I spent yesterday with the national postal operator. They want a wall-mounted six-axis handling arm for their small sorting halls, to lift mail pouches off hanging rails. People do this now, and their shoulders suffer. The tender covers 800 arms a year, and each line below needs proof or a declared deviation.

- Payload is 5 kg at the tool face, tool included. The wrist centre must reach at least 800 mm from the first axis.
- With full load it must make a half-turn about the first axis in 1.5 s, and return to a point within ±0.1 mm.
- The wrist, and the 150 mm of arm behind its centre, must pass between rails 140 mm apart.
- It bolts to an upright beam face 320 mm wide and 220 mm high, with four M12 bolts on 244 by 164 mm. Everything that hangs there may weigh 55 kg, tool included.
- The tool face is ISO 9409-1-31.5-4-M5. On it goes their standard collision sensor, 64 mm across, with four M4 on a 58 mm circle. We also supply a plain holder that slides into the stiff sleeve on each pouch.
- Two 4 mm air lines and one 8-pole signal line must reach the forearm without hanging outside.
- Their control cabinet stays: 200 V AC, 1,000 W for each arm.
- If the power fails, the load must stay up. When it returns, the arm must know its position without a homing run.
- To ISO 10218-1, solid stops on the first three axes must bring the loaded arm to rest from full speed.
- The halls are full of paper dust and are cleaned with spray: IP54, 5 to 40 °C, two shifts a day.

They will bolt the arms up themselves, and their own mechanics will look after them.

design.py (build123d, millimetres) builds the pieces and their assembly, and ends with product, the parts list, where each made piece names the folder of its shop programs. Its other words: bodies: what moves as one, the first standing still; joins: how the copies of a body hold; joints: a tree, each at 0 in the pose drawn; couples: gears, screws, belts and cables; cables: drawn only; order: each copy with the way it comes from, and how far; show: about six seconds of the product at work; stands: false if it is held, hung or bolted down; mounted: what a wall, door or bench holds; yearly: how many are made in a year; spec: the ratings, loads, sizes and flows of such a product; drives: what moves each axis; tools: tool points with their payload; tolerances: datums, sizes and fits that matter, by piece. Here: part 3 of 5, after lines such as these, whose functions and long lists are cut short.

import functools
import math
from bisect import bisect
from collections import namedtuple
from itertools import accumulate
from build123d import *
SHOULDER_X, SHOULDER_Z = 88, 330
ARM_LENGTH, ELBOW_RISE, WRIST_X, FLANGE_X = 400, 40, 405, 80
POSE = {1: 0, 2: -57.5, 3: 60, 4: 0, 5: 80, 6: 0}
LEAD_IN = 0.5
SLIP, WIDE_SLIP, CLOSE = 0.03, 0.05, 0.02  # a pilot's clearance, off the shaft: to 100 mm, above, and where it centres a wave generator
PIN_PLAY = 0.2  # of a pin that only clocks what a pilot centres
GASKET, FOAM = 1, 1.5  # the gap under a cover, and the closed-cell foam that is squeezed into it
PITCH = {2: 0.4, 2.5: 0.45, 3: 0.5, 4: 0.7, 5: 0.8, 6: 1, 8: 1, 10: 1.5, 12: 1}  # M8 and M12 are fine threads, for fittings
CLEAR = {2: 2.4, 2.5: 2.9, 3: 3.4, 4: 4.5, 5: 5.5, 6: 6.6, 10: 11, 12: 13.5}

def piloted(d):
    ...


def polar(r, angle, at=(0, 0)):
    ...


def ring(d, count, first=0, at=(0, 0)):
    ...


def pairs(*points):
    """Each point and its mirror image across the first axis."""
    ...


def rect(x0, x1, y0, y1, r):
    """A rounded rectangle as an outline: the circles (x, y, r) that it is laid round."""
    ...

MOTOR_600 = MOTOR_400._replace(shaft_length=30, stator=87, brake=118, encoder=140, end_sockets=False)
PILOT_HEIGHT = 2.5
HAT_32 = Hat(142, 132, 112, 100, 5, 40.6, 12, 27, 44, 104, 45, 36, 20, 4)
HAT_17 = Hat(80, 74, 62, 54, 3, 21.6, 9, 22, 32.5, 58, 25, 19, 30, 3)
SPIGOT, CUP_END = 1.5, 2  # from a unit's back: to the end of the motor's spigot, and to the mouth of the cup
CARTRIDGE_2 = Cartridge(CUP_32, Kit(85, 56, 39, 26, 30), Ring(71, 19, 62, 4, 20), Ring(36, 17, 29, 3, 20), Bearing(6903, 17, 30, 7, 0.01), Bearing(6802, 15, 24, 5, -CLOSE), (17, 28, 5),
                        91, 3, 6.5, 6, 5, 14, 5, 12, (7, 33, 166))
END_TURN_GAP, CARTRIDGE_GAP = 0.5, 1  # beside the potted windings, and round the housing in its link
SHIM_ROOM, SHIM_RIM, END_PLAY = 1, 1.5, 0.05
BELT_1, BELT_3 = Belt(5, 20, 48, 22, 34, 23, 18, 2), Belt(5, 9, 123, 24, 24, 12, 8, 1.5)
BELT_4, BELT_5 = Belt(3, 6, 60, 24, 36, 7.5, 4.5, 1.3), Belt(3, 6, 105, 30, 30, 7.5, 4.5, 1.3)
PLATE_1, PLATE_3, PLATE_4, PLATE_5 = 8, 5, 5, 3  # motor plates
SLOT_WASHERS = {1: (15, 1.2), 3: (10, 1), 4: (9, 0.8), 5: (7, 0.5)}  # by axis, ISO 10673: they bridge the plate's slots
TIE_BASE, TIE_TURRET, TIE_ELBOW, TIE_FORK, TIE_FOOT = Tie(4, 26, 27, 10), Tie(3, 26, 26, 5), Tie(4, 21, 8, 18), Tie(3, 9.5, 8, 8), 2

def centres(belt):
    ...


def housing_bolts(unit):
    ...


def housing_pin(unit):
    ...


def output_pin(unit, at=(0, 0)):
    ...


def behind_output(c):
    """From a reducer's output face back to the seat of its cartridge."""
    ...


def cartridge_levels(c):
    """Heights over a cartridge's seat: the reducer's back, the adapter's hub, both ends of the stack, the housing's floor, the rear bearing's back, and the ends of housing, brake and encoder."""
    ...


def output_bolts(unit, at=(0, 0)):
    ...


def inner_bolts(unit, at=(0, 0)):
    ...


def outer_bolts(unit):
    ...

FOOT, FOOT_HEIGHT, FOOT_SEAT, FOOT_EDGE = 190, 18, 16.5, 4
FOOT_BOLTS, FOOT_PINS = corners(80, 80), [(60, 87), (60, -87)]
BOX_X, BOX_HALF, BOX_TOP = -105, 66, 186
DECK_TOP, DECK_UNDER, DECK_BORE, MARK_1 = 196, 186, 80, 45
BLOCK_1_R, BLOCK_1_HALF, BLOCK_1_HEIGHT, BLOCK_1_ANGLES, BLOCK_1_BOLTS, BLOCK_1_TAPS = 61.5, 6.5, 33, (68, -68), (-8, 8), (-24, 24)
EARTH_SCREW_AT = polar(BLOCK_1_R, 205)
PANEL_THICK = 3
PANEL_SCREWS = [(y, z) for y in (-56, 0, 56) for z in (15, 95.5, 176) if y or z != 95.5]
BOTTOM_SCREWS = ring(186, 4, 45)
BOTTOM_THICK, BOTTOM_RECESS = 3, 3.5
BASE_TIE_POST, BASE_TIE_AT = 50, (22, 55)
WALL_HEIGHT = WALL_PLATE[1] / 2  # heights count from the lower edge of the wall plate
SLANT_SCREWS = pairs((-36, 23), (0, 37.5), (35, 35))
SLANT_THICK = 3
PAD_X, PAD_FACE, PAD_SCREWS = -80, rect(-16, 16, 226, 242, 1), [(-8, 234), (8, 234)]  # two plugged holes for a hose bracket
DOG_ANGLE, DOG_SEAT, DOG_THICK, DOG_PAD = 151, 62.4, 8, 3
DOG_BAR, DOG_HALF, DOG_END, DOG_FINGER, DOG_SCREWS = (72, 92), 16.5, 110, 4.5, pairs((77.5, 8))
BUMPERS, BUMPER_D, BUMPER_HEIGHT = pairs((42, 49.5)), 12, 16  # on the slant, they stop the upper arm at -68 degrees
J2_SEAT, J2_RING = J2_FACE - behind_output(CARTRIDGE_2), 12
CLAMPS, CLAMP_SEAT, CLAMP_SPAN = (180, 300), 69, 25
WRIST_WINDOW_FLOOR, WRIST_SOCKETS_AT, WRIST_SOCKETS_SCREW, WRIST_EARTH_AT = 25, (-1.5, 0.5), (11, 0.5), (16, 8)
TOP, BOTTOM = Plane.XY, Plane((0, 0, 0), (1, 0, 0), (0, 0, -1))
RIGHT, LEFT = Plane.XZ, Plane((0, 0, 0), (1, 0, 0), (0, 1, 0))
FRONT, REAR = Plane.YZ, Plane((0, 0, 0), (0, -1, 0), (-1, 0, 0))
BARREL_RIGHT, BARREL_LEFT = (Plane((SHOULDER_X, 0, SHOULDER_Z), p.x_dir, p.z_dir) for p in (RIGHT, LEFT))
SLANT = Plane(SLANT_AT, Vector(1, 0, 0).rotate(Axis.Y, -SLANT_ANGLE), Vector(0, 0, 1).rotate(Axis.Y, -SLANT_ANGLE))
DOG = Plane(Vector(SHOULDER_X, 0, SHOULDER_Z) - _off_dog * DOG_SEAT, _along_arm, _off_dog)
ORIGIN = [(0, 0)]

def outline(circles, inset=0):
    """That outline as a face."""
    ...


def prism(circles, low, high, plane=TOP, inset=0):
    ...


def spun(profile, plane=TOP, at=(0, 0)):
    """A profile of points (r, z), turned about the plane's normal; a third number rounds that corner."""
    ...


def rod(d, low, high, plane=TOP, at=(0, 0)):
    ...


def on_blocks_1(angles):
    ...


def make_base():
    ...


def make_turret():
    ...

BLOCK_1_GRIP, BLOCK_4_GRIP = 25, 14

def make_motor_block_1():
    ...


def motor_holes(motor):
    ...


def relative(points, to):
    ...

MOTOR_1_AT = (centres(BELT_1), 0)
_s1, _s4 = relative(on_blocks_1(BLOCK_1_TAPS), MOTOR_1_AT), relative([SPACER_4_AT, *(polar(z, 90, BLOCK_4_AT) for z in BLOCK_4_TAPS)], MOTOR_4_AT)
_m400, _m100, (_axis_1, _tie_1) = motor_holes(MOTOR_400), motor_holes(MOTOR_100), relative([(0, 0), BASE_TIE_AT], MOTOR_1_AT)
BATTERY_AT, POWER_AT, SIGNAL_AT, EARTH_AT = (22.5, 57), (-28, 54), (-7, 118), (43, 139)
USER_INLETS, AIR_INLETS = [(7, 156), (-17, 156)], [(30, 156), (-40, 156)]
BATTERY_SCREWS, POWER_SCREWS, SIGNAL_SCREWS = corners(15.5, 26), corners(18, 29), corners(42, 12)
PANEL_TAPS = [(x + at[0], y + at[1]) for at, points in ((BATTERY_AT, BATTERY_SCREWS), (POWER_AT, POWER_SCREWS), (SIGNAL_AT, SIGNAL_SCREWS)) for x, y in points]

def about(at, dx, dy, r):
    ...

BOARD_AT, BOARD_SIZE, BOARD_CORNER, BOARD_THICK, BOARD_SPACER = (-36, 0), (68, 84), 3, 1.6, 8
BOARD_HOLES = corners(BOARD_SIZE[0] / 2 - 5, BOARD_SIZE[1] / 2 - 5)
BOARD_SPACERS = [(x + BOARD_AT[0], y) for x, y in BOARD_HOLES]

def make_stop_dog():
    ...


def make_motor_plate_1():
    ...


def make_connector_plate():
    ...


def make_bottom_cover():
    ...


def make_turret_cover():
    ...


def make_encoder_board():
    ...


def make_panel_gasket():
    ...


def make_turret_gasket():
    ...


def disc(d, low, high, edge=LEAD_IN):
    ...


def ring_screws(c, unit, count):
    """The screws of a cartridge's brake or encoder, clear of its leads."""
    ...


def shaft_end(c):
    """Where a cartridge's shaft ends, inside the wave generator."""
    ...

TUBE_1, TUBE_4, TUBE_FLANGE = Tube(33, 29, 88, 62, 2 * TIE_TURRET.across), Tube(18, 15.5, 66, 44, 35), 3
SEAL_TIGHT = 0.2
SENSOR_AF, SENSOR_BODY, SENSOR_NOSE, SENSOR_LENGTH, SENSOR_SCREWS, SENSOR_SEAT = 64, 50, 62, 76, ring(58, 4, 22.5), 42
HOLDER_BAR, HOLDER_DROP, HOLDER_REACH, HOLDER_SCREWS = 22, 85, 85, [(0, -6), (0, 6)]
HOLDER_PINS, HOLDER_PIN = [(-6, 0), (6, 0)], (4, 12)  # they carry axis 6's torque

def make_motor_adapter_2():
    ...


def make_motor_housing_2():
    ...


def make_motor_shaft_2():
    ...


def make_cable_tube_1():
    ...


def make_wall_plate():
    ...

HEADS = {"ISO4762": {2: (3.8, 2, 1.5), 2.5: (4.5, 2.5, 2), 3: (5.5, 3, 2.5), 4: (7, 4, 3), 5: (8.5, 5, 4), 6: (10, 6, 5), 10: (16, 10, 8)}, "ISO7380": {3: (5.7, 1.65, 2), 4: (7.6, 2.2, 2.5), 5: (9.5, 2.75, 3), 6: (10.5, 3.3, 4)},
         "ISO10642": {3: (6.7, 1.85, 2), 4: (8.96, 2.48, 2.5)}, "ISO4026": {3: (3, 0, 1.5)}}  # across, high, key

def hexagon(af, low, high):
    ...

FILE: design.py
@functools.cache
def make_screw(norm, m, length):
    d, k, key = HEADS[norm][m]
    r, tip = m / 2, min(0.12 * m, 0.6)
    head, top, socket = {"ISO4762": ([(r, 0), (d / 2, 0), (d / 2, 0.9 * k), (0.45 * d, k)], k, 0.55 * k), "ISO7380": ([(r, 0), (d / 2, 0), (d / 2, 0.15 * k), (0.42 * d, 0.55 * k), (0.25 * d, k)], k, 0.65 * k),
                         "ISO10642": ([(r, -k), (d / 2, 0)], 0, 0.7 * k), "ISO4026": ([(r, 0)], 0, 2)}[norm]
    with BuildPart() as part:
        add(spun([(0, -length), (r - tip, -length), (r, tip - length), *head, (0, top)]))
        add(hexagon(key, top - socket, top + 1), mode=Mode.SUBTRACT)
    return part.part


def make_washer_screw(m, length, washer, thickness):
    """A cap screw with a captive washer, which bears on z = 0."""
    screw = Pos(0, 0, thickness) * make_screw("ISO4762", m, length)
    with BuildPart() as part:
        add([screw, rod(washer, 0, thickness)])
    return part.part


def make_dowel(d, length):
    return spun([(0, 0), *disc(d, 0, length, 0.1 * d), (0, length)])


def band(r0, r1, low, high):
    return spun([(r0, low), (r1, low), (r1, high), (r0, high)])


def make_bearing_ring(bearing, outer):
    _, bore, d, width, _ = bearing
    split, edge = bore / 2 + (d - bore) * 0.16, 0.3
    if outer:
        return spun([(split + 0.05, 0), *disc(d, 0, width, edge), (split + 0.05, width)])
    return spun([(bore / 2 + edge, 0), (split, 0), (split, width), (bore / 2 + edge, width), (bore / 2, width - edge), (bore / 2, edge)])


def make_seal(bore, d, low, high):
    """A radial shaft seal: a case with one lip, drawn as it is before the shaft spreads it."""
    r, h = bore / 2 - 0.08 * (d - bore), high - low
    return spun([(r, low), (d / 2, low), (d / 2, high), (d / 2 - 0.15 * (d - bore), high), (d / 2 - 0.15 * (d - bore), low + 0.4 * h), (r + 0.2 * (d - bore), low + 0.4 * h), (r, low + 0.7 * h)])


def make_o_ring(bore, cord):
    return Solid.make_torus((bore + cord) / 2, cord / 2)


def groove(o_ring, face, inward):
    """The groove for an O-ring (bore, cord) in a face; it squeezes the cord by a quarter."""
    bore, cord = o_ring
    return band(bore / 2 - 0.15 * cord, bore / 2 + 1.2 * cord, *sorted((face - inward, face + inward * 0.75 * cord)))


def holes(points, d, low, high):
    return [rod(d, low, high, at=p) for p in points]


def flatted(d, low, high, play=0.0):
    """A shaft end with one flat."""
    return rod(d + play, low, high).cut(Pos(0.4 * d + play / 2, -d, low - 1) * Solid.make_box(d, 2 * d, high - low + 2))


def make_spacer(m, af, length, stud):
    with BuildPart() as part:
        add([hexagon(af, 0, length), rod(m, -stud, 0)])
        add(rod(m, length - min(2.4 * m, length - 2), length + 1), mode=Mode.SUBTRACT)
    return part.part


# ---------------------------------------------------------------- servomotors: flange on z = 0, shaft up, plugs toward -x
def socket(m, radius, z):
    """A keyed plug socket on a motor's flank: its block, the point where its cable ends, and the way that it faces."""
    size, out = min(0.2 * m.side, 12), m.side / 2 + 0.5
    return Pos(-out, -size / 2, z - size / 2) * Solid.make_box(out - radius / 2, size, size), Vector(-out, 0, z), Vector(-1, 0, 0)


def end_socket(m, side):
    """The same, beside the encoder and facing the motor's rear end."""
    size, mouth = min(0.2 * m.side, 12), -m.brake - 0.5 * (m.encoder - m.brake) * m.side / 60
    x, y = -m.encoder_d / 2 - size / 2, side * (size / 2 + 0.5)
    return Pos(x - size / 2, y - size / 2, mouth) * Solid.make_box(2 * size, size, -m.brake - mouth), Vector(x, y, mouth), Vector(0, 0, -1)


def motor_sockets(m):
    if m.end_sockets:
        return end_socket(m, -1), end_socket(m, 1)
    return socket(m, m.brake_d / 2, -(m.stator + m.brake) / 2), socket(m, m.encoder_d / 2, -m.brake - 0.12 * m.side)


def make_stator(m):
    body = min(m.pcd - HEADS["ISO4762"][m.screw][0] - 1, m.side * 1.1)
    with BuildPart() as part:
        with BuildSketch():
            Rectangle(m.side, m.side)
            Circle(m.across / 2, mode=Mode.INTERSECT)
            with Locations(*motor_holes(m)):
                Circle(CLEAR[m.screw] / 2, mode=Mode.SUBTRACT)
        extrude(amount=-m.ear)
        with BuildSketch():
            Rectangle(m.side, m.side)
            Rectangle(body, body, rotation=45, mode=Mode.INTERSECT)
        extrude(amount=-m.stator)
        add(rod(piloted(m.pilot), 0, PILOT_HEIGHT))
        add([rod(m.shaft + 0.06, -m.stator - 1, 5), rod(0.6 * m.side + 1, 5 - m.stator, -5)], mode=Mode.SUBTRACT)
    return part.part


def make_rotor(m, belt):
    flat = m.shaft_length - belt.bore_depth - 0.1
    with BuildPart() as part:
        add([rod(m.shaft, 5 - m.encoder, flat), flatted(m.shaft, flat, m.shaft_length), rod(0.6 * m.side, 5.2 - m.stator, -5.2)])
        add(rod(m.end_screw, m.shaft_length - 2.4 * m.end_screw, m.shaft_length + 1), mode=Mode.SUBTRACT)
    return part.part


def make_brake(m):
    with BuildPart() as part:
        add([rod(m.brake_d, -m.brake, -m.stator), *(box for box, mouth, _ in motor_sockets(m) if mouth.Z > -m.brake)])
        add(rod(m.shaft + 0.2, -m.brake - 1, 0), mode=Mode.SUBTRACT)
    return part.part


def make_encoder(m):
    with BuildPart() as part:
        add(rod(m.encoder_d, -m.encoder, -m.brake))
        chamfer(part.edges().sort_by(Axis.Z)[0], 3)
        add([box for box, mouth, _ in motor_sockets(m) if mouth.Z < -m.brake])
        add(rod(m.shaft + 0.2, 4 - m.encoder, 0), mode=Mode.SUBTRACT)
    return part.part


# ---------------------------------------------------------------- what the cartridges are built from, each at its height over the seat
def make_kit_stator(c):
    z, d, bore, front = cartridge_levels(c), c.kit.d / 2, c.kit.bore / 2, -END_TURN_GAP
    rear, outer, inner = front - c.kit.length, d - 1.5, bore + 1
    return spun([(inner, rear), (outer, rear), (outer, z.stack_end), (d, z.stack_end), (d, z.stack), (outer, z.stack), (outer, front), (inner, front), (inner, z.stack), (bore, z.stack), (bore, z.stack_end), (inner, z.stack_end)])


def make_kit_rotor(c):
    z = cartridge_levels(c)
    return band(c.kit.rotor_bore / 2, c.kit.bore / 2 - 0.4, z.stack_end, z.stack)


def make_rotor_shim(c):
    """It bears on the outer ring alone."""
    z = cartridge_levels(c)
    return band(c.rear.d / 2 - SHIM_RIM, c.rear.d / 2, z.end, z.rear - END_PLAY)


def screw_seat(unit):
    """How far the heads of a brake's or encoder's screws are sunk."""
    return HEADS["ISO4762"][unit.screw][1]


def screwed_ring(unit, points, low):
    with BuildPart() as part:
        add(rod(unit.d, low, low + unit.length))
        add([*holes(points, CLEAR[unit.screw], low, low + unit.length), *holes(points, HEADS["ISO4762"][unit.screw][0] + 0.4, low - 1, low + screw_seat(unit))], mode=Mode.SUBTRACT)
    return part.part


def brake_taps(c):
    """The threads in a brake's back, as (screw, points): for the encoder, and on axis 2 for the sockets and the earth lug."""
    return [(c.encoder.screw, ring_screws(c, c.encoder, 2)), *[(3, [SOCKETS_2_SCREW]), (4, [EARTH_2_AT])] * (c is CARTRIDGE_2)]


def make_brake_body(c):
    """Coil, springs and armature; the disc runs in its front, and a notch passes the motor's leads."""
    z, (size, r, angle) = cartridge_levels(c), c.lead
    with BuildPart() as part:
        add(screwed_ring(c.brake, ring_screws(c, c.brake, 3), z.brake))
        add([rod(c.rear.bore + 3, z.brake - 1, z.end + 1), rod(0.64 * c.brake.d, z.end - 5.2, z.end - 1.8), prism([(*polar(r + out, angle), size / 2) for out in (0, 9)], z.brake - 1, z.end + 1)], mode=Mode.SUBTRACT)
        add([hole for screw, points in brake_taps(c) for hole in holes(points, screw, z.brake - 1, z.brake + 2.4 * screw)], mode=Mode.SUBTRACT)
    return part.part


def flatted_disc(c, hub, d, low, high, disc_low, disc_high):
    with BuildPart() as part:
        add([rod(hub, low, high), rod(d, disc_low, disc_high)])
        add(flatted(c.tail, low - 1, high + 1, CLOSE), mode=Mode.SUBTRACT)
    return part.part


def make_brake_disc(c):
    z = cartridge_levels(c)
    return flatted_disc(c, c.rear.bore + 2.5, 0.64 * c.brake.d - 0.6, z.end - 9, z.end - 1.2, z.end - 5, z.end - 2)


def make_encoder_head(c):
    z = cartridge_levels(c)
    with BuildPart() as part:
        add(screwed_ring(c.encoder, ring_screws(c, c.encoder, 2), z.encoder))
        add([rod(c.tail + 4.6, z.encoder + 2.5, z.brake + 1), rod(0.6 * c.encoder.d, z.encoder + 2.5, z.encoder + 4.5)], mode=Mode.SUBTRACT)
    return part.part


def make_encoder_disc(c):
    z = cartridge_levels(c)
    return flatted_disc(c, c.tail + 4, 0.6 * c.encoder.d - 0.6, z.encoder + 3, z.brake - 1, z.encoder + 3, z.encoder + 4)


# two keyed sockets side by side in a holder, facing +y, on the ends of a cartridge's leads: the size of each, its height, and the holder's screw
Sockets = namedtuple("Sockets", "size height screw_at")
SOCKETS_2, SOCKETS_6 = Sockets(9, 14, (0, -9)), Sockets(7, 4, relative([WRIST_SOCKETS_SCREW], WRIST_SOCKETS_AT)[0])
SOCKETS_2_R, SOCKETS_FOOT = 28.5, 2
SOCKETS_2_SCREW = polar(SOCKETS_2.screw_at[1], CARTRIDGE_2.lead[2] + 90, polar(SOCKETS_2_R, CARTRIDGE_2.lead[2]))
EARTH_2_AT, EARTH_LUG_THICK = polar(27, CARTRIDGE_2.lead[2] - 40), 0.8


def make_sockets(s):
    half = s.size / 2
    with BuildPart() as part:
        add([prism(about((0, 0), s.size, half, 0.5), 0, s.height + half), prism([(0, 0, 3), (*s.screw_at, 3)], 0, SOCKETS_FOOT)])
        add([*(prism(about((x, -s.height), half - 0.8, half - 0.8, 1), 0, half + 1, LEFT) for x in (-half, half)), *holes([s.screw_at], CLEAR[3], -1, SOCKETS_FOOT + 1)], mode=Mode.SUBTRACT)
    return part.part


# ---------------------------------------------------------------- strain wave units
O_RINGS = {1: (106, 1.5), 2: (72, 1.5), 3: (53, 1), 4: (58, 1), 5: (38, 1)}  # each lies outside its ring of screws
BACK_O_RINGS = {2: (89, 1.5), 6: (41, 1)}  # these keep the grease in, between an open unit and its adapter
HUB_SCREWS, HUB_SCREW_DEPTH = ring((HAT_32.shaft + HAT_32.bore) / 2, 6), 8  # in the end of the hollow shaft of axis 1


def pin(unit, at, face, way):
    """The pin that clocks a unit, standing up or down from a face."""
    r = unit.pin / 2
    return spun([(x, face + way * z) for x, z in ((0, -1), (r, -1), (r, 2 * r - 0.4), (r - 0.4, 2 * r), (0, 2 * r))], at=at)


def hat_sizes(u):
    """Radii of the crossed roller bearing, and the height of the seal beside it."""
    return u.inner_pcd / 2 + 0.8 * u.screw, u.outer_pcd / 2 - 0.9 * u.screw, u.flange + 0.2 * (u.seat - u.flange)


def make_hat_circular_spline(u, o_ring):
    inner, _, _ = hat_sizes(u)
    hub, teeth, r = u.shaft / 2 + 0.03, u.pitch_r + 0.6, piloted(u.inner_d) / 2
    with BuildPart() as part:
        add(spun([(hub, 0), (r - LEAD_IN, 0), (r, LEAD_IN), (r, u.flange - 0.5), (inner, u.flange - 0.5), (inner, u.seat - 3), (teeth, u.seat - 3), (teeth, 3), (hub, 3)]))
        add(pin(u, (u.inner_pcd / 2, 0), 0, -1))
        add([*holes(inner_bolts(u), u.screw, -1, 12), groove(o_ring, 0, 1)], mode=Mode.SUBTRACT)
    return part.part


def make_hat_flexspline(u, tube):
    _, outer, _ = hat_sizes(u)
    hub, cup, r, lid = u.shaft / 2 + 0.03, u.pitch_r, piloted(u.d) / 2, u.lid_d / 2
    with BuildPart() as part:
        add(spun([(cup - 0.3, 4), (cup + 0.4, 4), (cup + 0.4, u.seat - 2.5), (outer, u.seat - 2.5), (outer, u.flange), (r, u.flange), (r, u.seat - LEAD_IN), (r - LEAD_IN, u.seat), (lid, u.seat), (lid, u.length),
                  (hub, u.length), (hub, u.seat), (cup - 0.3, u.seat)]))
        add(pin(u, (-u.outer_pcd / 2, 0), u.seat, 1))
        add([*holes(outer_bolts(u), CLEAR[u.screw], 0, u.length), *holes(ring(tube.pcd, 3), 3, u.length - 7, u.length + 1)], mode=Mode.SUBTRACT)
    return part.part


HOLLOW_FLAT, HOLLOW_FLAT_ANGLES = 1, (0, 90)


def hollow_flats(u, low, high, play=0.0):
    """What two flats take from a hollow shaft."""
    return [Rot(0, 0, a) * Pos(u.shaft / 2 - HOLLOW_FLAT + play, -10, low) * Solid.make_box(3, 20, high - low) for a in HOLLOW_FLAT_ANGLES]


def make_hat_wave_generator(u):
    b, s, r = u.bore / 2, u.shaft / 2, u.pitch_r - 0.4
    with BuildPart() as part:
        add(spun([(b, -u.stub), (s, -u.stub), (s, 3.1), (s + 2, 3.1), (s + 2, 4.5), (r, 4.5), (r, 4.5 + 0.3 * r), (s + 2, 4.5 + 0.3 * r), (s + 2, u.seat - 0.1), (s, u.seat - 0.1), (s, u.length - 1), (b, u.length - 1)]))
        add(holes(HUB_SCREWS, 3, -u.stub - 1, HUB_SCREW_DEPTH - u.stub) if u is HAT_32 else hollow_flats(u, -u.stub - 1, BELT_4.face + PULLEY_HUB + 0.1 - u.stub), mode=Mode.SUBTRACT)
    return part.part


def make_hat_bearing(u):
    inner, outer, seal = hat_sizes(u)
    return band(inner, outer - 0.03, seal, u.seat - 3)


def make_hat_seal(u):
    inner, outer, seal = hat_sizes(u)
    return make_seal(2 * inner, 2 * outer, u.flange, seal - 0.2)


def cup_sizes(u):
    """Outer radius of the crossed roller bearing, where its seal ends, and where the flange ends."""
    return u.pcd / 2 - 0.62 * u.screw - 0.4, -u.step - 0.22 * (u.hub - u.step), -u.hub


def make_cup_circular_spline(u, o_ring):
    """Closed at the back, with a pin; or open to a motor, with a recess, a groove and a pin hole."""
    race, _, back = cup_sizes(u)
    teeth, r, end = u.pitch_r + 0.6, piloted(u.d) / 2, -u.length
    floor = [(teeth, end + SPIGOT + 0.2), (u.recess / 2, end + SPIGOT + 0.2), (u.recess / 2, end)] if u.recess else [(teeth, end + 1.2), (0, end + 1.2), (0, end)]
    with BuildPart() as part:
        add(spun([(r - LEAD_IN, end), (r, end + LEAD_IN), (r, -u.step), (race, -u.step), (race, back - 0.2), (teeth, back - 0.2), *floor]))
        add(holes(housing_bolts(u), CLEAR[u.screw], end - 1, 0), mode=Mode.SUBTRACT)
        if u.recess:
            add([groove(o_ring, end, 1), *holes(housing_pin(u), u.pin + PIN_PLAY, end - 1, end + 2 * u.pin)], mode=Mode.SUBTRACT)
        else:
            add(pin(u, housing_pin(u)[0], end, -1))
    return part.part


def make_cup_flexspline(u, shaft=0, o_ring=None):
    _, _, back = cup_sizes(u)
    r, pilot, cup, top = u.out_d / 2, piloted(u.pilot) / 2, u.pitch_r, u.pilot_height
    centre = [(shaft / 2 + 0.03, back), (shaft / 2 + 0.03, top)] if shaft else [(0.3 * cup, back), (0.3 * cup, -3), (0, -3), (0, top)]
    with BuildPart() as part:
        add(spun([(pilot - LEAD_IN, top), (pilot, top - LEAD_IN), (pilot, 0), (r, 0), (r, back + 0.6), (cup + 0.4, back + 0.6), (cup + 0.4, CUP_END - u.length), (cup - 0.3, CUP_END - u.length), (cup - 0.3, back), *centre]))
        add(pin(u, output_pin(u)[0], 0, 1))
        add(holes(output_bolts(u), u.out_screw, -u.out_depth, 1), mode=Mode.SUBTRACT)
        if o_ring:
            add(groove(o_ring, 0, -1), mode=Mode.SUBTRACT)
    return part.part


def make_cup_bearing(u):
    race, seal, back = cup_sizes(u)
    return band(u.out_d / 2 + 0.03, race, back + 1, seal - 0.2)


def make_cup_seal(u):
    race, seal, _ = cup_sizes(u)
    return make_seal(u.out_d, 2 * race, seal, -u.step)


def wave_disc(u):
    start = CUP_END + 0.2 - u.length
    return rod(2 * u.pitch_r - 0.8, start, start + 0.3 * u.pitch_r)


def wave_shaft_end(c):
    """The end of a cartridge's shaft, from the reducer's output face."""
    return shaft_end(c) - behind_output(c)

def make_wave_generator(c):
    """It sits on the motor's shaft, against its end; the Oldham coupling in its hub is not drawn."""
    u, end = c.unit, wave_shaft_end(c)
    with BuildPart() as part:
        add([wave_disc(u), rod(c.nose + 6, CUP_END + 0.2 - u.length, end + WAVE_WEB)])
        add([flatted(c.nose, -u.length, end, CLOSE), rod(CLEAR[c.end_screw], end - 1, 0)], mode=Mode.SUBTRACT)
    return part.part


WAVE_WEB = 2


def make_wave_shaft(u, m, belt, end):
    """A wave generator whose shaft comes out through the output flange; its end is like the motor's."""
    flat = end - belt.bore_depth - 0.1
    with BuildPart() as part:
        add([wave_disc(u), rod(m.shaft, 1.4 - u.length, flat), flatted(m.shaft, flat, end), rod(m.shaft + 4, CUP_END + 0.2 - u.length, -u.hub - 0.1)])
        add(rod(m.end_screw, end - 2.4 * m.end_screw, end + 1), mode=Mode.SUBTRACT)
    return part.part


# ---------------------------------------------------------------- pulleys and belts
def tip_radius(belt, teeth):
    return teeth * belt.pitch / math.tau - 0.12 * belt.pitch


def pulley_blank(belt, teeth, far):
    """Each pulley has one flange: the motor's toward the motor, the reducer's on the far side. So the pair guides the belt, and it slips on from the open sides."""
    r, rim = tip_radius(belt, teeth), (belt.face - belt.width) / 2 - 0.2
    with BuildPart() as part:
        with BuildSketch():
            Circle(r)
            with PolarLocations(r - 0.11 * belt.pitch, teeth):
                Circle(0.31 * belt.pitch, mode=Mode.SUBTRACT)
        extrude(amount=belt.face)
        add(rod(2 * r + 0.8 * belt.pitch, (belt.face - rim) * far, belt.face if far else rim))
    return part.part


def make_pulley(belt, teeth, motor, far):
    """On a flatted shaft end, with a web for the end screw."""
    with BuildPart() as part:
        add(pulley_blank(belt, teeth, far))
        add([flatted(motor.shaft, -1, belt.bore_depth, CLOSE), rod(CLEAR[motor.end_screw], 0, 30), rod(2.1 * motor.end_screw, belt.bore_depth + belt.web, 30)], mode=Mode.SUBTRACT)
    return part.part


PULLEY_HUB, PULLEY_HUB_R, PULLEY_RECESS = 8, 17.5, 4


def make_bolted_pulley():
    """Axis 1's: centred on the hollow shaft by a recess, and bolted to its end."""
    with BuildPart() as part:
        add(pulley_blank(BELT_1, BELT_1.large, True))
        add([rod(HAT_32.bore - 1.5, -1, 30), rod(HAT_32.shaft + CLOSE, BELT_1.face - PULLEY_RECESS, 30), *holes(HUB_SCREWS, CLEAR[3], -1, 30)], mode=Mode.SUBTRACT)
    return part.part


def make_hub_pulley():
    """Axis 4's: its bore has the shaft's two flats, and a set screw bears on each."""
    belt = BELT_4
    with BuildPart() as part:
        add([pulley_blank(belt, belt.large, True), rod(2 * PULLEY_HUB_R, belt.face, belt.face + PULLEY_HUB)])
        add(rod(HAT_17.shaft + CLOSE, -1, 30).cut(*hollow_flats(HAT_17, -2, 31, CLOSE / 2)), mode=Mode.SUBTRACT)
        add([Rot(0, 0, a) * rod(3, 0, 40, FRONT, (0, belt.face + PULLEY_HUB / 2)) for a in HOLLOW_FLAT_ANGLES], mode=Mode.SUBTRACT)
    return part.part


def make_belt(belt):
    """Round the reducer's pulley at the origin and the motor's on +x; its teeth are left out."""
    path = [(0, 0, tip_radius(belt, belt.large)), (centres(belt), 0, tip_radius(belt, belt.small))]
    with BuildPart() as part:
        with BuildSketch(Plane.XY.offset((belt.face - belt.width) / 2)):
            add(outline(path, -0.35 * belt.pitch))
            add(outline(path), mode=Mode.SUBTRACT)
        extrude(amount=belt.width)
    return part.part


# ---------------------------------------------------------------- fittings: the face that they stand on is z = 0
FITTING_FLANGE = 3


def panel_unit(flange, screws, front, height, rear, depth):
    with BuildPart() as part:
        add([prism(flange, 0, FITTING_FLANGE), prism(rear, -depth, 0)])
        if front:
            add(prism(front, FITTING_FLANGE, height))
        add(holes(screws, CLEAR[3], -1, FITTING_FLANGE + 1), mode=Mode.SUBTRACT)
    return part.part


CELL_D, CELL_LENGTH, CELL_DEPTH = 14.5, 50.5, 9.5  # IEC size AA


def make_cell():
    return rod(CELL_D, -CELL_LENGTH / 2, CELL_LENGTH / 2, RIGHT, (0, -CELL_DEPTH))


def make_battery_box():
    """A lid with a clip for the cell on its back."""
    with BuildPart() as part:
        add(panel_unit(about((0, 0), 19.5, 30, 3), BATTERY_SCREWS, None, 0, about((0, 0), 9.5, 27, 2), 14))
        add([make_cell(), Pos(0, 0, -CELL_DEPTH - 5) * Box(CELL_D, CELL_LENGTH, 10, mode=Mode.PRIVATE)], mode=Mode.SUBTRACT)
    return part.part


def make_power_connector():
    body = [(x, y, 3) for x, y in ((19, -17), (19, 17), (7, 30), (-7, 30), (-19, 17), (-19, -17), (-7, -30), (7, -30))]
    with BuildPart() as part:
        add(panel_unit(about((0, 0), 22.5, 33.5, 5), POWER_SCREWS, body, 14, about((0, 0), 14, 22, 2), 14))
        add(prism(about((0, 0), 12, 19, 4), 8, 15), mode=Mode.SUBTRACT)
        with GridLocations(5, 4, 4, 9):
            with Locations((0, 0, 8)):
                Cylinder(0.8, 5, align=(Align.CENTER, Align.CENTER, Align.MIN))
        add(prism(about((10.5, 0), 0.6, 3, 0.3), 8, 14))  # the earth blade, which mates first
    return part.part


def make_signal_connector():
    with BuildPart() as part:
        add(panel_unit(about((0, 0), 46, 16, 4), SIGNAL_SCREWS, about((0, 0), 38, 14.5, 3), 16, about((0, 0), 35, 11, 2), 14))
        with BuildSketch(TOP.offset(16)):
            with GridLocations(11.5, 1, 6, 1):
                RectangleRounded(8, 19, 1)
        extrude(amount=-6, mode=Mode.SUBTRACT)  # the six modules
    return part.part


def make_signal_cap():
    with BuildPart() as part:
        add(prism(about((0, 0), 38.8, 16, 4), 16, 21))
        chamfer(part.edges().group_by(Axis.Z)[-1], 1)
    return part.part


def make_fitting(thread, length, af, d, height, bore):
    """A threaded socket or push-in air fitting."""
    with BuildPart() as part:
        add([rod(thread, -length, 0), hexagon(af, 0, 3.5), spun([(0, 3.5), (d / 2, 3.5), (d / 2, height - 1), (d / 2 - 1, height), (0, height)])])
        add(rod(bore, -length - 1 if bore < 5 else height - 6, height + 1), mode=Mode.SUBTRACT)
    return part.part


def make_nut(thread, af, height):
    return hexagon(af, 0, height).cut(rod(thread, -1, height + 1))


def make_eyebolt():
    with BuildPart() as part:
        add([rod(6, -10, 0), spun([(0, 0), (7, 0), (7, 2.5), (3.5, 7), (0, 7)]), Solid.make_torus(11.5, 2.6, FRONT.shift_origin((0, 0, 17.5)))])
    return part.part


def make_cable_clamp():
    with BuildPart() as part:
        add([prism(about((0, 0), 6, CLAMP_SPAN + 6, 3), 0, 4), prism(about((0, 0), 6, CLAMP_SPAN - 5, 1), 4, 16)])
        add([prism(about((0, 0), 8, CLAMP_SPAN - 8, 1), 2, 13), *holes(pairs((0, CLAMP_SPAN)), CLEAR[4], -1, 5)], mode=Mode.SUBTRACT)
    return part.part


def make_tie(t, upright):
    """A mount with its tie closed. Upright, the bundle runs beside the screw; else it runs over it."""
    r = t.bundle / 2
    post = (t.across - r - 3, t.across - r - 0.4, t.up + 2) if upright else (t.across - 2, t.across + 2, t.up - r - 0.4)
    with BuildPart() as part:
        add([prism(rect(-4.5, post[1], -4, 4, 0.5), 0, TIE_FOOT), prism(rect(*post[:2], -3, 3, 0.5), 0, post[2])])
        add(Plane((t.across, 0, t.up), z_dir=(0, 0, 1) if upright else (1, 0, 0)).location * band(r, r + 1.2, -2, 2))
        add(rod(CLEAR[t.screw], -1, TIE_FOOT + 1), mode=Mode.SUBTRACT)
    return part.part


def make_grommet(hole, wall, bore):
    r, b, lip = hole / 2, bore / 2, hole / 2 + 1.5
    return spun([(b, 2, 1), (lip, 2), (lip, 0), (r, 0), (r, -wall), (lip - 0.5, -wall), (r - 0.5, -wall - 2), (b, -wall - 2, 1)])


INSERT_LENGTH, INSERT_BORES = 5.5, [(-3.2, -2), (3.2, -2)]


def make_insert(d, cables):
    """A rubber plug that grips two cables; it is slit to each bore, which is not drawn."""
    with BuildPart() as part:
        add(spun([(0, 0.8), (d / 2 + 1.5, 0.8), (d / 2 + 1.5, 0), (d / 2, 0), (d / 2, 1 - INSERT_LENGTH), (d / 2 - 0.5, -INSERT_LENGTH), (0, -INSERT_LENGTH)]))
        add([rod(size - 0.2, -INSERT_LENGTH - 1, 2, at=p) for p, size in zip(INSERT_BORES, cables)], mode=Mode.SUBTRACT)
    return part.part


def make_buffer(d, height, stud=0):
    """A round urethane buffer; with a stud, it is bonded to a steel foot."""
    foot = [(0, -2 * stud + 1), (stud / 2, -2 * stud + 1), (stud / 2, 0)] if stud else [(0, 0)]
    return spun([*foot, (d / 2, 0), (d / 2, height, 1), (0, height)])


def make_pad(x, y, thickness):
    return prism(about((0, 0), x / 2, y / 2, 1), 0, thickness)


def make_sensor_body():
    with BuildPart() as part:
        with BuildSketch():
            RegularPolygon(SENSOR_AF / 2, 8, major_radius=False, rotation=22.5)
        extrude(amount=SENSOR_BODY)
        add([*holes(SENSOR_SCREWS, CLEAR[4], -1, SENSOR_BODY), *holes(SENSOR_SCREWS, 7.6, SENSOR_SEAT, SENSOR_BODY + 1)], mode=Mode.SUBTRACT)
    return part.part


def make_sensor_switch():
    """The block on its underside, which holds the switch and its socket."""
    return prism(rect(SENSOR_AF / 2, SENSOR_AF / 2 + 14, -8, 8, 1.5), 8, SENSOR_BODY - 4)


def make_sensor_nose():
    with BuildPart() as part:
        add(spun([(0, SENSOR_BODY), (24.5, SENSOR_BODY), (24.5, SENSOR_NOSE - 4), (19, SENSOR_NOSE), (11, SENSOR_NOSE), (11, SENSOR_LENGTH), (0, SENSOR_LENGTH)]))
        add([*holes(HOLDER_SCREWS, 4, SENSOR_LENGTH - 11, SENSOR_LENGTH + 1), *holes(HOLDER_PINS, HOLDER_PIN[0] + SLIP, SENSOR_LENGTH - HOLDER_PIN[1] / 2 - 1, SENSOR_LENGTH + 1)], mode=Mode.SUBTRACT)
    return part.part


# ================================================================ where everything sits
BASE = Plane((0, 0, WALL_HEIGHT), (0, 1, 0), (-1, 0, 0)).location
TURRET = BASE * Rot(0, 0, POSE[1])
UPPER = TURRET * Pos(SHOULDER_X, 0, SHOULDER_Z) * Rot(0, POSE[2] - 90, 0)
ELBOW = UPPER * Pos(ARM_LENGTH, 0, 0) * Rot(0, 90 + POSE[3], 0)
FOREARM = ELBOW * Pos(0, 0, ELBOW_RISE) * Rot(POSE[4], 0, 0)
WRIST = FOREARM * Pos(WRIST_X, 0, 0) * Rot(0, POSE[5], 0)
FLANGE = WRIST * Rot(POSE[6], 0, 0)
LINKS = {"base": BASE, "turret": TURRET, "upper arm": UPPER, "elbow": ELBOW, "forearm": FOREARM, "wrist": WRIST, "flange": FLANGE}
OVER = Rot(180, 0, 0)

Item = namedtuple("Item", "body places shape entry")
ITEMS = {}
WHITE, STEEL, BLACK = "#f3f4ee paint", "steel", "black plastic"
CAST, BAR, SHAFT = "aluminium A356", "aluminium 6061-T6", "steel C45"
LOCKED, PATCHED = ", thread lock", ", nylon patch"  # either also seals a thread that goes through; thread lock would crack ABS


def on(frame, plane, height, point=(0, 0), turn=0):
    return frame * plane.location * Pos(*point, height) * Rot(0, 0, turn)


def each(frame, points, height=0, turn=Location()):
    return [frame * Pos(*p, height) * turn for p in points]


def enter(name, body, places, shape, entry):
    ITEMS[name] = Item(body, places if isinstance(places, list) else [places], shape, entry)


def made(name, body, places, make, material, finish, **more):
    enter(name, body, places, make, {"folder": make.__name__.removeprefix("make_"), "material": material, "finish": finish, **more})


def bought(name, body, places, sold_as, make, *sizes, **more):
    enter(name, body, places, functools.partial(make, *sizes), {"bought": sold_as, **more})


def screws(name, body, places, m, length, norm="ISO4762", **more):
    bought(name, body, places, f"{norm} M{m}x{length}", make_screw, norm, m, length, **more)


def plate_screws(j, body, places, m, length, grams):
    washer, thickness = SLOT_WASHERS[j]
    bought(f"J{j} plate screw", body, places, f"socket cap screw M{m} x {length}, class 8.8, with captive washer {washer} x {thickness}, ISO 10644", make_washer_screw, m, length, washer, thickness,
           material=STEEL, finish="zinc steel", grams=grams, threads=thread(m, 0, thickness - length, male=True))


def dowels(name, body, places, d, length):
    bought(name, body, places, f"ISO2338 {d}x{length}", make_dowel, d, length)


def thread(d, start, end, points=ORIGIN, male=False, pitch=None):
    return [{"male": male, "d": d, "pitch": pitch or PITCH[d], "from": [*p, start], "to": [*p, end]} for p in points]


def spacers(name, body, places, m, af, length, stud, grams):
    bought(name, body, places, f"hexagon spacer M{m} x {length}, male and female", make_spacer, m, af, length, stud, material=STEEL, finish="zinc steel", grams=grams,
           threads=thread(m, 0, -stud, male=True) + thread(m, length, length - min(2.4 * m, length - 2)))


def o_ring(name, sizes, body, face):
    bore, cord = sizes
    bought(name, body, face * Pos(0, 0, 0.375 * cord), f"ORING {bore}x{cord}", make_o_ring, bore, cord)


def bearing(name, b, place, inner_body, outer_body, grams=0):
    """grams: of a bearing that is larger than the shop's stock."""
    sold_as = f"ball bearing {b.name}-2RS C3, {b.bore} x {b.d} x {b.width}" if grams else f"BEARING {b.name}"
    for side, body, outer, share in (("inner", inner_body, False, 0.4), ("outer", outer_body, True, 0.6)):
        extra = {"material": STEEL, "finish": STEEL, "grams": round(grams * share)} if grams else {}
        bought(f"{name} bearing {side} ring", body, place, sold_as, make_bearing_ring, b, outer, **extra)


MOTORS = {
    600: ("AC servomotor 600 W, 200 V, 1.91 N m, 6500 rpm, with 24 V brake 1.9 N m and 17-bit absolute encoder", 2100),
    400: ("AC servomotor 400 W, 200 V, 1.27 N m, 6500 rpm, with 24 V brake 1.9 N m and 17-bit absolute encoder", 1700),
    100: ("AC servomotor 100 W, 200 V, 0.32 N m, 6500 rpm, with 24 V brake 0.38 N m and 17-bit absolute encoder", 680)}
# the motor, with the grams of stator and rotor; the brake and its grams; the encoder's grams
KITS = {2: ("frameless servomotor 85 x 39, potted, 750 W, 200 V, 2.39 N m, 6000 rpm", 640, 290, "spring-applied brake 24 V, 3.2 N m, 71 x 19", 460, 40),
        6: ("frameless servomotor 35 x 28, potted, 90 W, 200 V, 0.28 N m, 6500 rpm", 88, 30, "spring-applied brake 24 V, 0.32 N m, 30 x 14", 58, 9)}
MOTOR_PLACES, SOCKET_PLACES = {}, {}


def servo(j, m, watts, belt, body, place, screw_length):
    sold_as, grams = MOTORS[watts]
    MOTOR_PLACES[j] = m, body, place
    bought(f"J{j} motor stator", body, place, sold_as, make_stator, m, material=STEEL, finish="black paint", grams=round(0.54 * grams))
    bought(f"J{j} motor rotor", f"rotor {j}", place, sold_as, make_rotor, m, belt, material=STEEL, finish=STEEL, grams=round(0.23 * grams), threads=thread(m.end_screw, m.shaft_length, m.shaft_length - 2.4 * m.end_screw))
    bought(f"J{j} brake", body, place, sold_as, make_brake, m, material=STEEL, finish="dark grey paint", grams=round(0.18 * grams))
    bought(f"J{j} encoder", body, place, sold_as, make_encoder, m, material="PBT-GF30", finish="#a82a20 plastic", grams=round(0.05 * grams))
    screws(f"J{j} motor screw", body, each(place, motor_holes(m), -m.ear, OVER), m.screw, screw_length)


def cartridge(j, c, body, seat, make_adapter, make_housing, make_shaft, pin_length):
    """A built-in motor on its seat, with the wave generator on its shaft."""
    (motor, stator, rotor, brake, brake_grams, encoder_grams), z, turning, steel = KITS[j], cartridge_levels(c), f"rotor {j}", {"material": STEEL, "finish": STEEL}
    encoder, output, (bore, d, width) = f"17-bit multi-turn absolute kit encoder, {c.encoder.d} x {c.encoder.length}", seat * Pos(0, 0, behind_output(c)), c.seal
    MOTOR_PLACES[j] = c, body, seat
    made(f"J{j} motor housing", body, seat, make_housing, BAR, "aluminium")
    made(f"J{j} motor adapter", body, seat, make_adapter, BAR, "aluminium")
    made(f"J{j} motor shaft", turning, seat, make_shaft, SHAFT, STEEL)
    dowels(f"J{j} motor pin", body, each(seat, housing_pin(c.unit), -c.unit.pin), c.unit.pin, pin_length)
    bought(f"J{j} motor stator", body, seat, motor, make_kit_stator, c, material=STEEL, finish="black paint", grams=stator)
    bought(f"J{j} motor rotor", turning, seat, motor, make_kit_rotor, c, **steel, grams=rotor)
    bearing(f"J{j} front", c.front, seat * Pos(0, 0, z.hub), turning, body)
    bearing(f"J{j} rear", c.rear, seat * Pos(0, 0, z.rear), turning, body)
    bought(f"J{j} rotor shim", body, seat, f"shim ring {c.rear.d - 2 * SHIM_RIM:g} x {c.rear.d}, from a set in steps of 0.05, nominally {SHIM_ROOM - END_PLAY:g} thick", make_rotor_shim, c, **steel, grams=round(c.rear.d / 30, 1))
    bought(f"J{j} motor seal", body, seat, f"radial shaft seal {bore} x {d} x {width}", make_seal, bore, d + SEAL_TIGHT, z.top + SPIGOT - width, z.top + SPIGOT,
           material="rubber NBR", finish="black rubber", grams=math.ceil(d * width / 40))
    bought(f"J{j} brake", body, seat, brake, make_brake_body, c, material=STEEL, finish="dark grey paint", grams=round(0.9 * brake_grams),
           threads=[t for screw, points in brake_taps(c) for t in thread(screw, z.brake, z.brake + 2.4 * screw, points)])
    bought(f"J{j} brake disc", turning, seat, brake, make_brake_disc, c, **steel, grams=round(0.1 * brake_grams))
    bought(f"J{j} encoder", body, seat, encoder, make_encoder_head, c, material="PBT-GF30", finish="#a82a20 plastic", grams=round(0.8 * encoder_grams))
    bought(f"J{j} encoder disc", turning, seat, encoder, make_encoder_disc, c, material="aluminium", finish="aluminium", grams=round(0.2 * encoder_grams))
    for name, unit, count, back in (("brake", c.brake, 3, z.brake), ("encoder", c.encoder, 2, z.encoder)):
        screws(f"J{j} {name} screw", body, each(seat, ring_screws(c, unit, count), back + screw_seat(unit), OVER), unit.screw, unit.screw_length)
    bought(f"J{j} wave generator", turning, output, REDUCERS[j][0], make_wave_generator, c, **steel, grams=REDUCERS[j][1].wave)
    screws(f"J{j} wave generator screw{LOCKED}", turning, output * Pos(0, 0, wave_shaft_end(c) + WAVE_WEB), c.end_screw, 2 * c.end_screw + 2)
    o_ring(f"J{j} back O-ring", BACK_O_RINGS[j], body, seat * Pos(0, 0, z.top))


def sockets(j, s, body, place):
    SOCKET_PLACES[j] = s, body, place
    bought(f"J{j} sockets", body, place, f"pair of keyed 6-pole sockets, {s.size} mm, in a holder", make_sockets, s, material="PA6", finish=BLACK, grams=round(s.size**3 / 120))
    screws(f"J{j} sockets screw", body, each(place, [s.screw_at], SOCKETS_FOOT), 3, 6)


def earth_lug(j, body, place, m, grams):
    """Bonds a built-in motor and its link to the earth pole of its power socket, on bare metal."""
    bought(f"J{j} earth lug", body, place, f"ring terminal M{m}", band, m / 2 + 0.15, m + 0.3, 0, EARTH_LUG_THICK, material="copper", finish="tin", grams=grams)
    screws(f"J{j} earth screw{LOCKED}", body, place * Pos(0, 0, EARTH_LUG_THICK), m, 2 * m)


def pulley_name(belt, teeth, bore, far):
    return f"timing pulley {belt.pitch}M, {teeth} teeth, for {belt.width} mm belt, bore {bore}, one flange at the {'far' if far else 'near'} side"


def shaft_pulley(name, body, end, belt, teeth, m, far):
    grams = round(2.2e-3 * math.pi * tip_radius(belt, teeth) ** 2 * belt.face)
    bought(name, body, end * Pos(0, 0, -belt.bore_depth), pulley_name(belt, teeth, m.shaft, far), make_pulley, belt, teeth, m, far, material="aluminium", finish="aluminium", grams=grams)
    screws(f"{name} screw{LOCKED}", body, end * Pos(0, 0, belt.web), m.end_screw, 2 * m.end_screw, "ISO7380")


def belt_drive(j, belt, body, large):
    """The motor's pulley, and the belt from it to the reducer's pulley at large."""
    m, _, motor = MOTOR_PLACES[j]
    shaft_pulley(f"J{j} motor pulley", f"rotor {j}", motor * Pos(0, 0, m.shaft_length), belt, belt.small, m, False)
    to = (large.inverse() * motor).position
    bought(f"J{j} belt", body, large * Rot(0, 0, math.degrees(math.atan2(to.Y, to.X))), f"toothed belt {belt.pitch * belt.teeth}-{belt.pitch}M-{belt.width}, {belt.pitch} mm pitch", make_belt, belt,
           material="rubber", finish="black rubber", grams=round(belt.pitch**2 * belt.teeth * belt.width / 1300))


def cable_tie(name, body, place, t, upright, screw_length):
    bought(name, body, place, f"{'right-angle' if upright else 'saddle'} tie mount for M{t.screw}, with 4 mm tie", make_tie, t, upright, material="PA6", finish=BLACK, grams=2)
    screws(f"{name} screw", body, place * Pos(0, 0, TIE_FOOT), t.screw, screw_length, "ISO7380")


def hat_reducer(j, u, sold_as, grams, fixed, moving, place, tube, make_tube, lengths, tie=None):
    """A hollow reducer with its cable tube and screws; lengths: of the screws, and the wall that the inner ones pass. A tie takes the tube's last screw."""
    steel, inner, outer, wall = {"material": STEEL, "finish": STEEL}, *lengths
    bought(f"J{j} circular spline", fixed, place, sold_as, make_hat_circular_spline, u, O_RINGS[j], **steel, grams=grams.ring, threads=thread(u.screw, 0, 12, inner_bolts(u)))
    bought(f"J{j} output bearing", fixed, place, sold_as, make_hat_bearing, u, **steel, grams=grams.bearing)
    bought(f"J{j} output seal", moving, place, sold_as, make_hat_seal, u, material="rubber NBR", finish="black rubber", grams=grams.seal)
    bought(f"J{j} flexspline", moving, place, sold_as, make_hat_flexspline, u, tube, **steel, grams=grams.cup, threads=thread(3, u.length, u.length - 7, ring(tube.pcd, 3)))
    bought(f"J{j} wave generator", f"wave {j}", place, sold_as, make_hat_wave_generator, u, **steel, grams=grams.wave,
           threads=thread(3, -u.stub, HUB_SCREW_DEPTH - u.stub, HUB_SCREWS) * (u is HAT_32))
    o_ring(f"J{j} O-ring", O_RINGS[j], fixed, place)
    screws(f"J{j} spline screw", fixed, each(place, inner_bolts(u), -wall, OVER), u.screw, inner)
    screws(f"J{j} output screw", moving, each(place, outer_bolts(u), u.flange, OVER), u.screw, outer)
    made(f"J{j} cable tube", moving, place * Pos(0, 0, u.length), make_tube, "acetal (POM)", "white plastic")
    seats = [place * Rot(0, 0, a) * Pos(tube.pcd / 2, 0, u.length + TUBE_FLANGE) for a in (0, 120, 240)]
    screws(f"J{j} tube screw", moving, seats[:2] if tie else seats, 3, 8)
    if tie:
        cable_tie(f"{moving.capitalize()} tie", moving, seats[2] * Rot(0, 0, 180), tie, True, 10)


def cup_reducer(j, u, sold_as, grams, holder, housing, driven, output, bolt, shaft=0):
    """A compact reducer: its circular spline is bolted into the body holder, its flexspline to the body driven."""
    steel = {"material": STEEL, "finish": STEEL}
    bought(f"J{j} circular spline", holder, housing, sold_as, make_cup_circular_spline, u, BACK_O_RINGS.get(j), **steel, grams=grams.ring)
    bought(f"J{j} output bearing", holder, housing, sold_as, make_cup_bearing, u, **steel, grams=grams.bearing)
    bought(f"J{j} output seal", holder, housing, sold_as, make_cup_seal, u, material="rubber NBR", finish="black rubber", grams=grams.seal)
    bought(f"J{j} flexspline", driven, output, sold_as, make_cup_flexspline, u, shaft, O_RINGS.get(j), **steel, grams=grams.cup, threads=thread(u.out_screw, 0, -u.out_depth, output_bolts(u)))
    screws(f"J{j} spline screw", holder, each(housing, housing_bolts(u), -u.step), u.screw, bolt)
    if j in O_RINGS:
        o_ring(f"J{j} O-ring", O_RINGS[j], driven, output * OVER)


def belted_wave(j, u, sold_as, grams, output, belt):
    m, body, motor = MOTOR_PLACES[j]
    end = (output.inverse() * motor).position.Z + m.shaft_length
    bought(f"J{j} wave generator", f"wave {j}", output, sold_as, make_wave_shaft, u, m, belt, end, material=STEEL, finish=STEEL, grams=grams.wave, threads=thread(m.end_screw, end, end - 2.4 * m.end_screw))
    shaft_pulley(f"J{j} reducer pulley", f"wave {j}", output * Pos(0, 0, end), belt, belt.large, m, True)
    belt_drive(j, belt, body, output * Pos(0, 0, end - belt.bore_depth))


def covered(name, body, seats, make, material, finish, make_gasket, points, floor, m, length, norm="ISO4762"):
    """A cover with its gasket and screws; seats: the faces that the gasket lies on."""
    made(f"{name} gasket", body, seats, make_gasket, "foam", "#b9bab4 rubber")
    made(name, body, [s * Pos(0, 0, GASKET) for s in seats], make, material, finish)
    screws(f"{name} screw{PATCHED * (material == 'ABS')}", body, [p for s in seats for p in each(s, points, GASKET + floor)], m, length, norm, finish="stainless steel")


Grams = namedtuple("Grams", "ring bearing seal cup wave")
REDUCERS = {
    1: ("strain wave reducer size 32, ratio 80, hollow shaft, high torque, with crossed roller bearing", Grams(840, 190, 10, 1530, 680)),
    2: ("strain wave reducer size 32, ratio 80, full-length cup, high torque, with Oldham coupling and crossed roller bearing", Grams(1420, 160, 7, 700, 400)),
    3: ("strain wave reducer size 25, ratio 80, full-length cup, input shaft, with crossed roller bearing", Grams(680, 55, 4, 330, 255)),
    4: ("strain wave reducer size 17, ratio 50, hollow shaft, with crossed roller bearing", Grams(205, 56, 3, 355, 160)),
    5: ("strain wave reducer size 17, ratio 80, short cup, input shaft, with crossed roller bearing", Grams(190, 23, 1, 137, 75)),
    6: ("strain wave reducer size 14, ratio 50, full-length cup, high torque, with Oldham coupling and crossed roller bearing", Grams(230, 9, 1, 100, 40))}
ZINC, SHEET = ("mild steel S235", "zinc steel"), ("aluminium 5052-H32", "aluminium")
URETHANE = {"material": "TPU", "finish": "#e9e7dc rubber"}

# ---------------------------------------------------------------- base and axis 1
made("Base", "base", BASE, make_base, CAST, WHITE)
made("Wall plate", "base", BASE, make_wall_plate, "mild steel S235", "#d9dadc paint")
screws("Foot bolt", "base", each(BASE, FOOT_BOLTS, FOOT_SEAT), 10, 35)
dowels("Foot dowel", "base", each(BASE, FOOT_PINS, -12), 6, 20)

plate_1, reducer_1 = on(BASE, TOP, DECK_UNDER - BLOCK_1_HEIGHT - PLATE_1, MOTOR_1_AT), on(BASE, TOP, DECK_TOP)
servo(1, MOTOR_600, 600, BELT_1, "base", plate_1, 12)
made("J1 motor plate", "base", plate_1, make_motor_plate_1, *SHEET)
made("J1 motor block", "base", [on(BASE, TOP, DECK_UNDER, turn=a) * OVER for a in BLOCK_1_ANGLES], make_motor_block_1, BAR, "aluminium")
screws(f"J1 block screw{LOCKED}", "base", each(BASE, on_blocks_1(BLOCK_1_BOLTS), DECK_UNDER - BLOCK_1_GRIP, OVER), 5, 35)
plate_screws(1, "base", each(plate_1, _s1, 0, OVER), 5, 20, 6)
hat_reducer(1, HAT_32, *REDUCERS[1], "base", "turret", reducer_1, TUBE_1, make_cable_tube_1, (20, 25, DECK_TOP - DECK_UNDER), TIE_TURRET)
pulley_1 = reducer_1 * Pos(0, 0, PULLEY_RECESS - HAT_32.stub - BELT_1.face)
bought("J1 reducer pulley", "wave 1", pulley_1, pulley_name(BELT_1, BELT_1.large, HAT_32.shaft, True), make_bolted_pulley, material="aluminium", finish="aluminium", grams=56)
screws(f"J1 reducer pulley screw{LOCKED}", "wave 1", each(pulley_1, HUB_SCREWS, 0, OVER), 3, 25)
belt_drive(1, BELT_1, "base", pulley_1)
spacers("Base tie post", "base", each(plate_1, [_tie_1], 0, OVER), 4, 7, BASE_TIE_POST, 6, 15)
base_tie = plate_1 * Pos(*_tie_1, -BASE_TIE_POST) * OVER * Rot(0, 0, 180)
cable_tie("Base tie", "base", base_tie, TIE_BASE, True, 8)
bought("Earth lug", "base", each(BASE, [EARTH_SCREW_AT], DECK_UNDER, OVER), "ring terminal M5", band, 2.65, 5, 0, 1, material="copper", finish="tin", grams=0.5)
screws(f"Earth screw{LOCKED}", "base", each(BASE, [EARTH_SCREW_AT], DECK_UNDER - 1, OVER), 5, 10)

bottom = on(BASE, BOTTOM, -BOTTOM_RECESS)
made("Bottom cover", "base", bottom, make_bottom_cover, "aluminium 5052-H32", "aluminium")
screws("Bottom cover screw", "base", each(bottom, BOTTOM_SCREWS, BOTTOM_THICK), 3, 8, "ISO10642")
spacers("Board spacer", "base", each(BASE, BOARD_SPACERS, BOTTOM_RECESS), 3, 5.5, BOARD_SPACER, BOTTOM_THICK, 2)
BOARD = on(BASE, TOP, BOTTOM_RECESS + BOARD_SPACER, BOARD_AT)
made("Encoder board", "base", BOARD, make_encoder_board, "FR4", "green")
screws("Board screw", "base", each(BOARD, BOARD_HOLES, BOARD_THICK), 3, 6)

covered("Connector plate", "base", [on(BASE, REAR, -BOX_X - GASKET)], make_connector_plate, "stainless steel 304", "#77797c paint", make_panel_gasket, PANEL_SCREWS, PANEL_THICK, 4, 8)
panel = on(BASE, REAR, -BOX_X + PANEL_THICK)  # what it carries comes with its own flange seal, which is not drawn
SIGNAL = "rectangular signal connector, 6 modules, 48 poles, with cap"
bought("Battery box", "base", panel * Pos(*BATTERY_AT), "panel lid with clip, size AA", make_battery_box, material="ABS", finish=BLACK, grams=14)
bought("Backup cell", "base", panel * Pos(*BATTERY_AT), "primary lithium cell ER14505, 3.6 V 2.6 Ah, with two short leads and a keyed in-line plug", make_cell, material=STEEL, finish="#5a3f8f plastic", grams=18)
bought("Power connector", "base", panel * Pos(*POWER_AT), "motor power connector, 36 poles and earth, 400 V 10 A", make_power_connector, material="PBT-GF30", finish=BLACK, grams=110)
bought("Signal connector", "base", panel * Pos(*SIGNAL_AT), SIGNAL, make_signal_connector, material="aluminium", finish="grey paint", grams=130)
bought("Signal connector cap", "base", panel * Pos(*SIGNAL_AT), SIGNAL, make_signal_cap, material="PA6", finish=BLACK, grams=12)
screws(f"Connector screw{PATCHED}", "base", each(panel, PANEL_TAPS, FITTING_FLANGE), 3, 6, finish="stainless steel")
bought("User inlet", "base", each(panel, USER_INLETS), "M12 panel socket, 8 poles", make_fitting, 12, 8, 15, 14, 14, 9, material="PA6", finish=BLACK, grams=12, threads=thread(12, 0, -8, male=True))
bought("User inlet nut", "base", each(panel, USER_INLETS, -PANEL_THICK, OVER), "lock nut M12x1", make_nut, 12, 15, 3, material="brass", finish="brass", grams=2, threads=thread(12, 0, 3))
bought("Air inlet", "base", each(panel, AIR_INLETS), "bulkhead push-in union M10x1 for 4 mm tube", make_fitting, 10, 9, 13, 11, 13, 4.2, material="brass", finish="brass", grams=14, threads=thread(10, 0, -9, male=True, pitch=1))
bought("Air inlet nut", "base", each(panel, AIR_INLETS, -PANEL_THICK, OVER * Rot(0, 0, 30)), "lock nut M10x1", make_nut, 10, 13, 3, material="brass", finish="brass", grams=2, threads=thread(10, 0, 3, pitch=1))
screws("Earth stud", "base", each(panel, [EARTH_AT], -PANEL_THICK, OVER), 5, 16, finish="brass")
bought("Earth nut", "base", each(panel, [EARTH_AT]), "ISO4032 M5", make_nut, 5, 8, 4.7, finish="brass")

# ---------------------------------------------------------------- turret and axis 2
made("Turret", "turret", TURRET, make_turret, CAST, WHITE)
covered("Turret cover", "turret", [on(TURRET, SLANT, -GASKET)], make_turret_cover, "aluminium 5052-H32", WHITE, make_turret_gasket, SLANT_SCREWS, SLANT_THICK, 3, 8, "ISO7380")
screws("Bracket screw", "turret", each(on(TURRET, REAR, -PAD_X), PAD_SCREWS), 5, 6, finish="stainless steel")
dog = on(TURRET, DOG, 0)
made("Stop dog", "turret", dog, make_stop_dog, "structural steel S355", "zinc steel")
screws("Stop dog screw", "turret", each(dog, DOG_SCREWS, DOG_THICK), 6, 16, "ISO7380")
for name, sizes, places in (("J1 stop buffer", (14, DOG_THICK, DOG_PAD), [on(dog, side, DOG_FINGER, (DOG_END - 8.5, way * DOG_THICK / 2)) for side, way in ((RIGHT, 1), (LEFT, -1))]),
                            ("J2 front buffer", (24, 2 * DOG_FINGER, DOG_PAD), dog * Pos(DOG_END - 13, 0, DOG_THICK))):
    bought(name, "turret", places, "self-adhesive urethane pad {} x {} x {}".format(*sizes), make_pad, *sizes, **URETHANE, grams=round(1.2e-3 * math.prod(sizes), 1))
bought("J2 rear buffer", "turret", each(on(TURRET, SLANT, 0), BUMPERS), f"urethane buffer {BUMPER_D} x {BUMPER_HEIGHT} with M4 stud", make_buffer, BUMPER_D, BUMPER_HEIGHT, 4, **URETHANE, grams=4,
       threads=thread(4, 0, -7, male=True))

seat_2 = on(TURRET, BARREL_RIGHT, J2_SEAT)

cartridge(2, CARTRIDGE_2, "turret", seat_2, make_motor_adapter_2, make_motor_housing_2, make_motor_shaft_2, 16)
sockets(2, SOCKETS_2, "turret", seat_2 * Rot(0, 0, CARTRIDGE_2.lead[2]) * Pos(SOCKETS_2_R, 0, cartridge_levels(CARTRIDGE_2).brake) * Rot(0, 180, 0))
earth_lug(2, "turret", on(seat_2, TOP, cartridge_levels(CARTRIDGE_2).brake, EARTH_2_AT) * OVER, 4, 0.3)
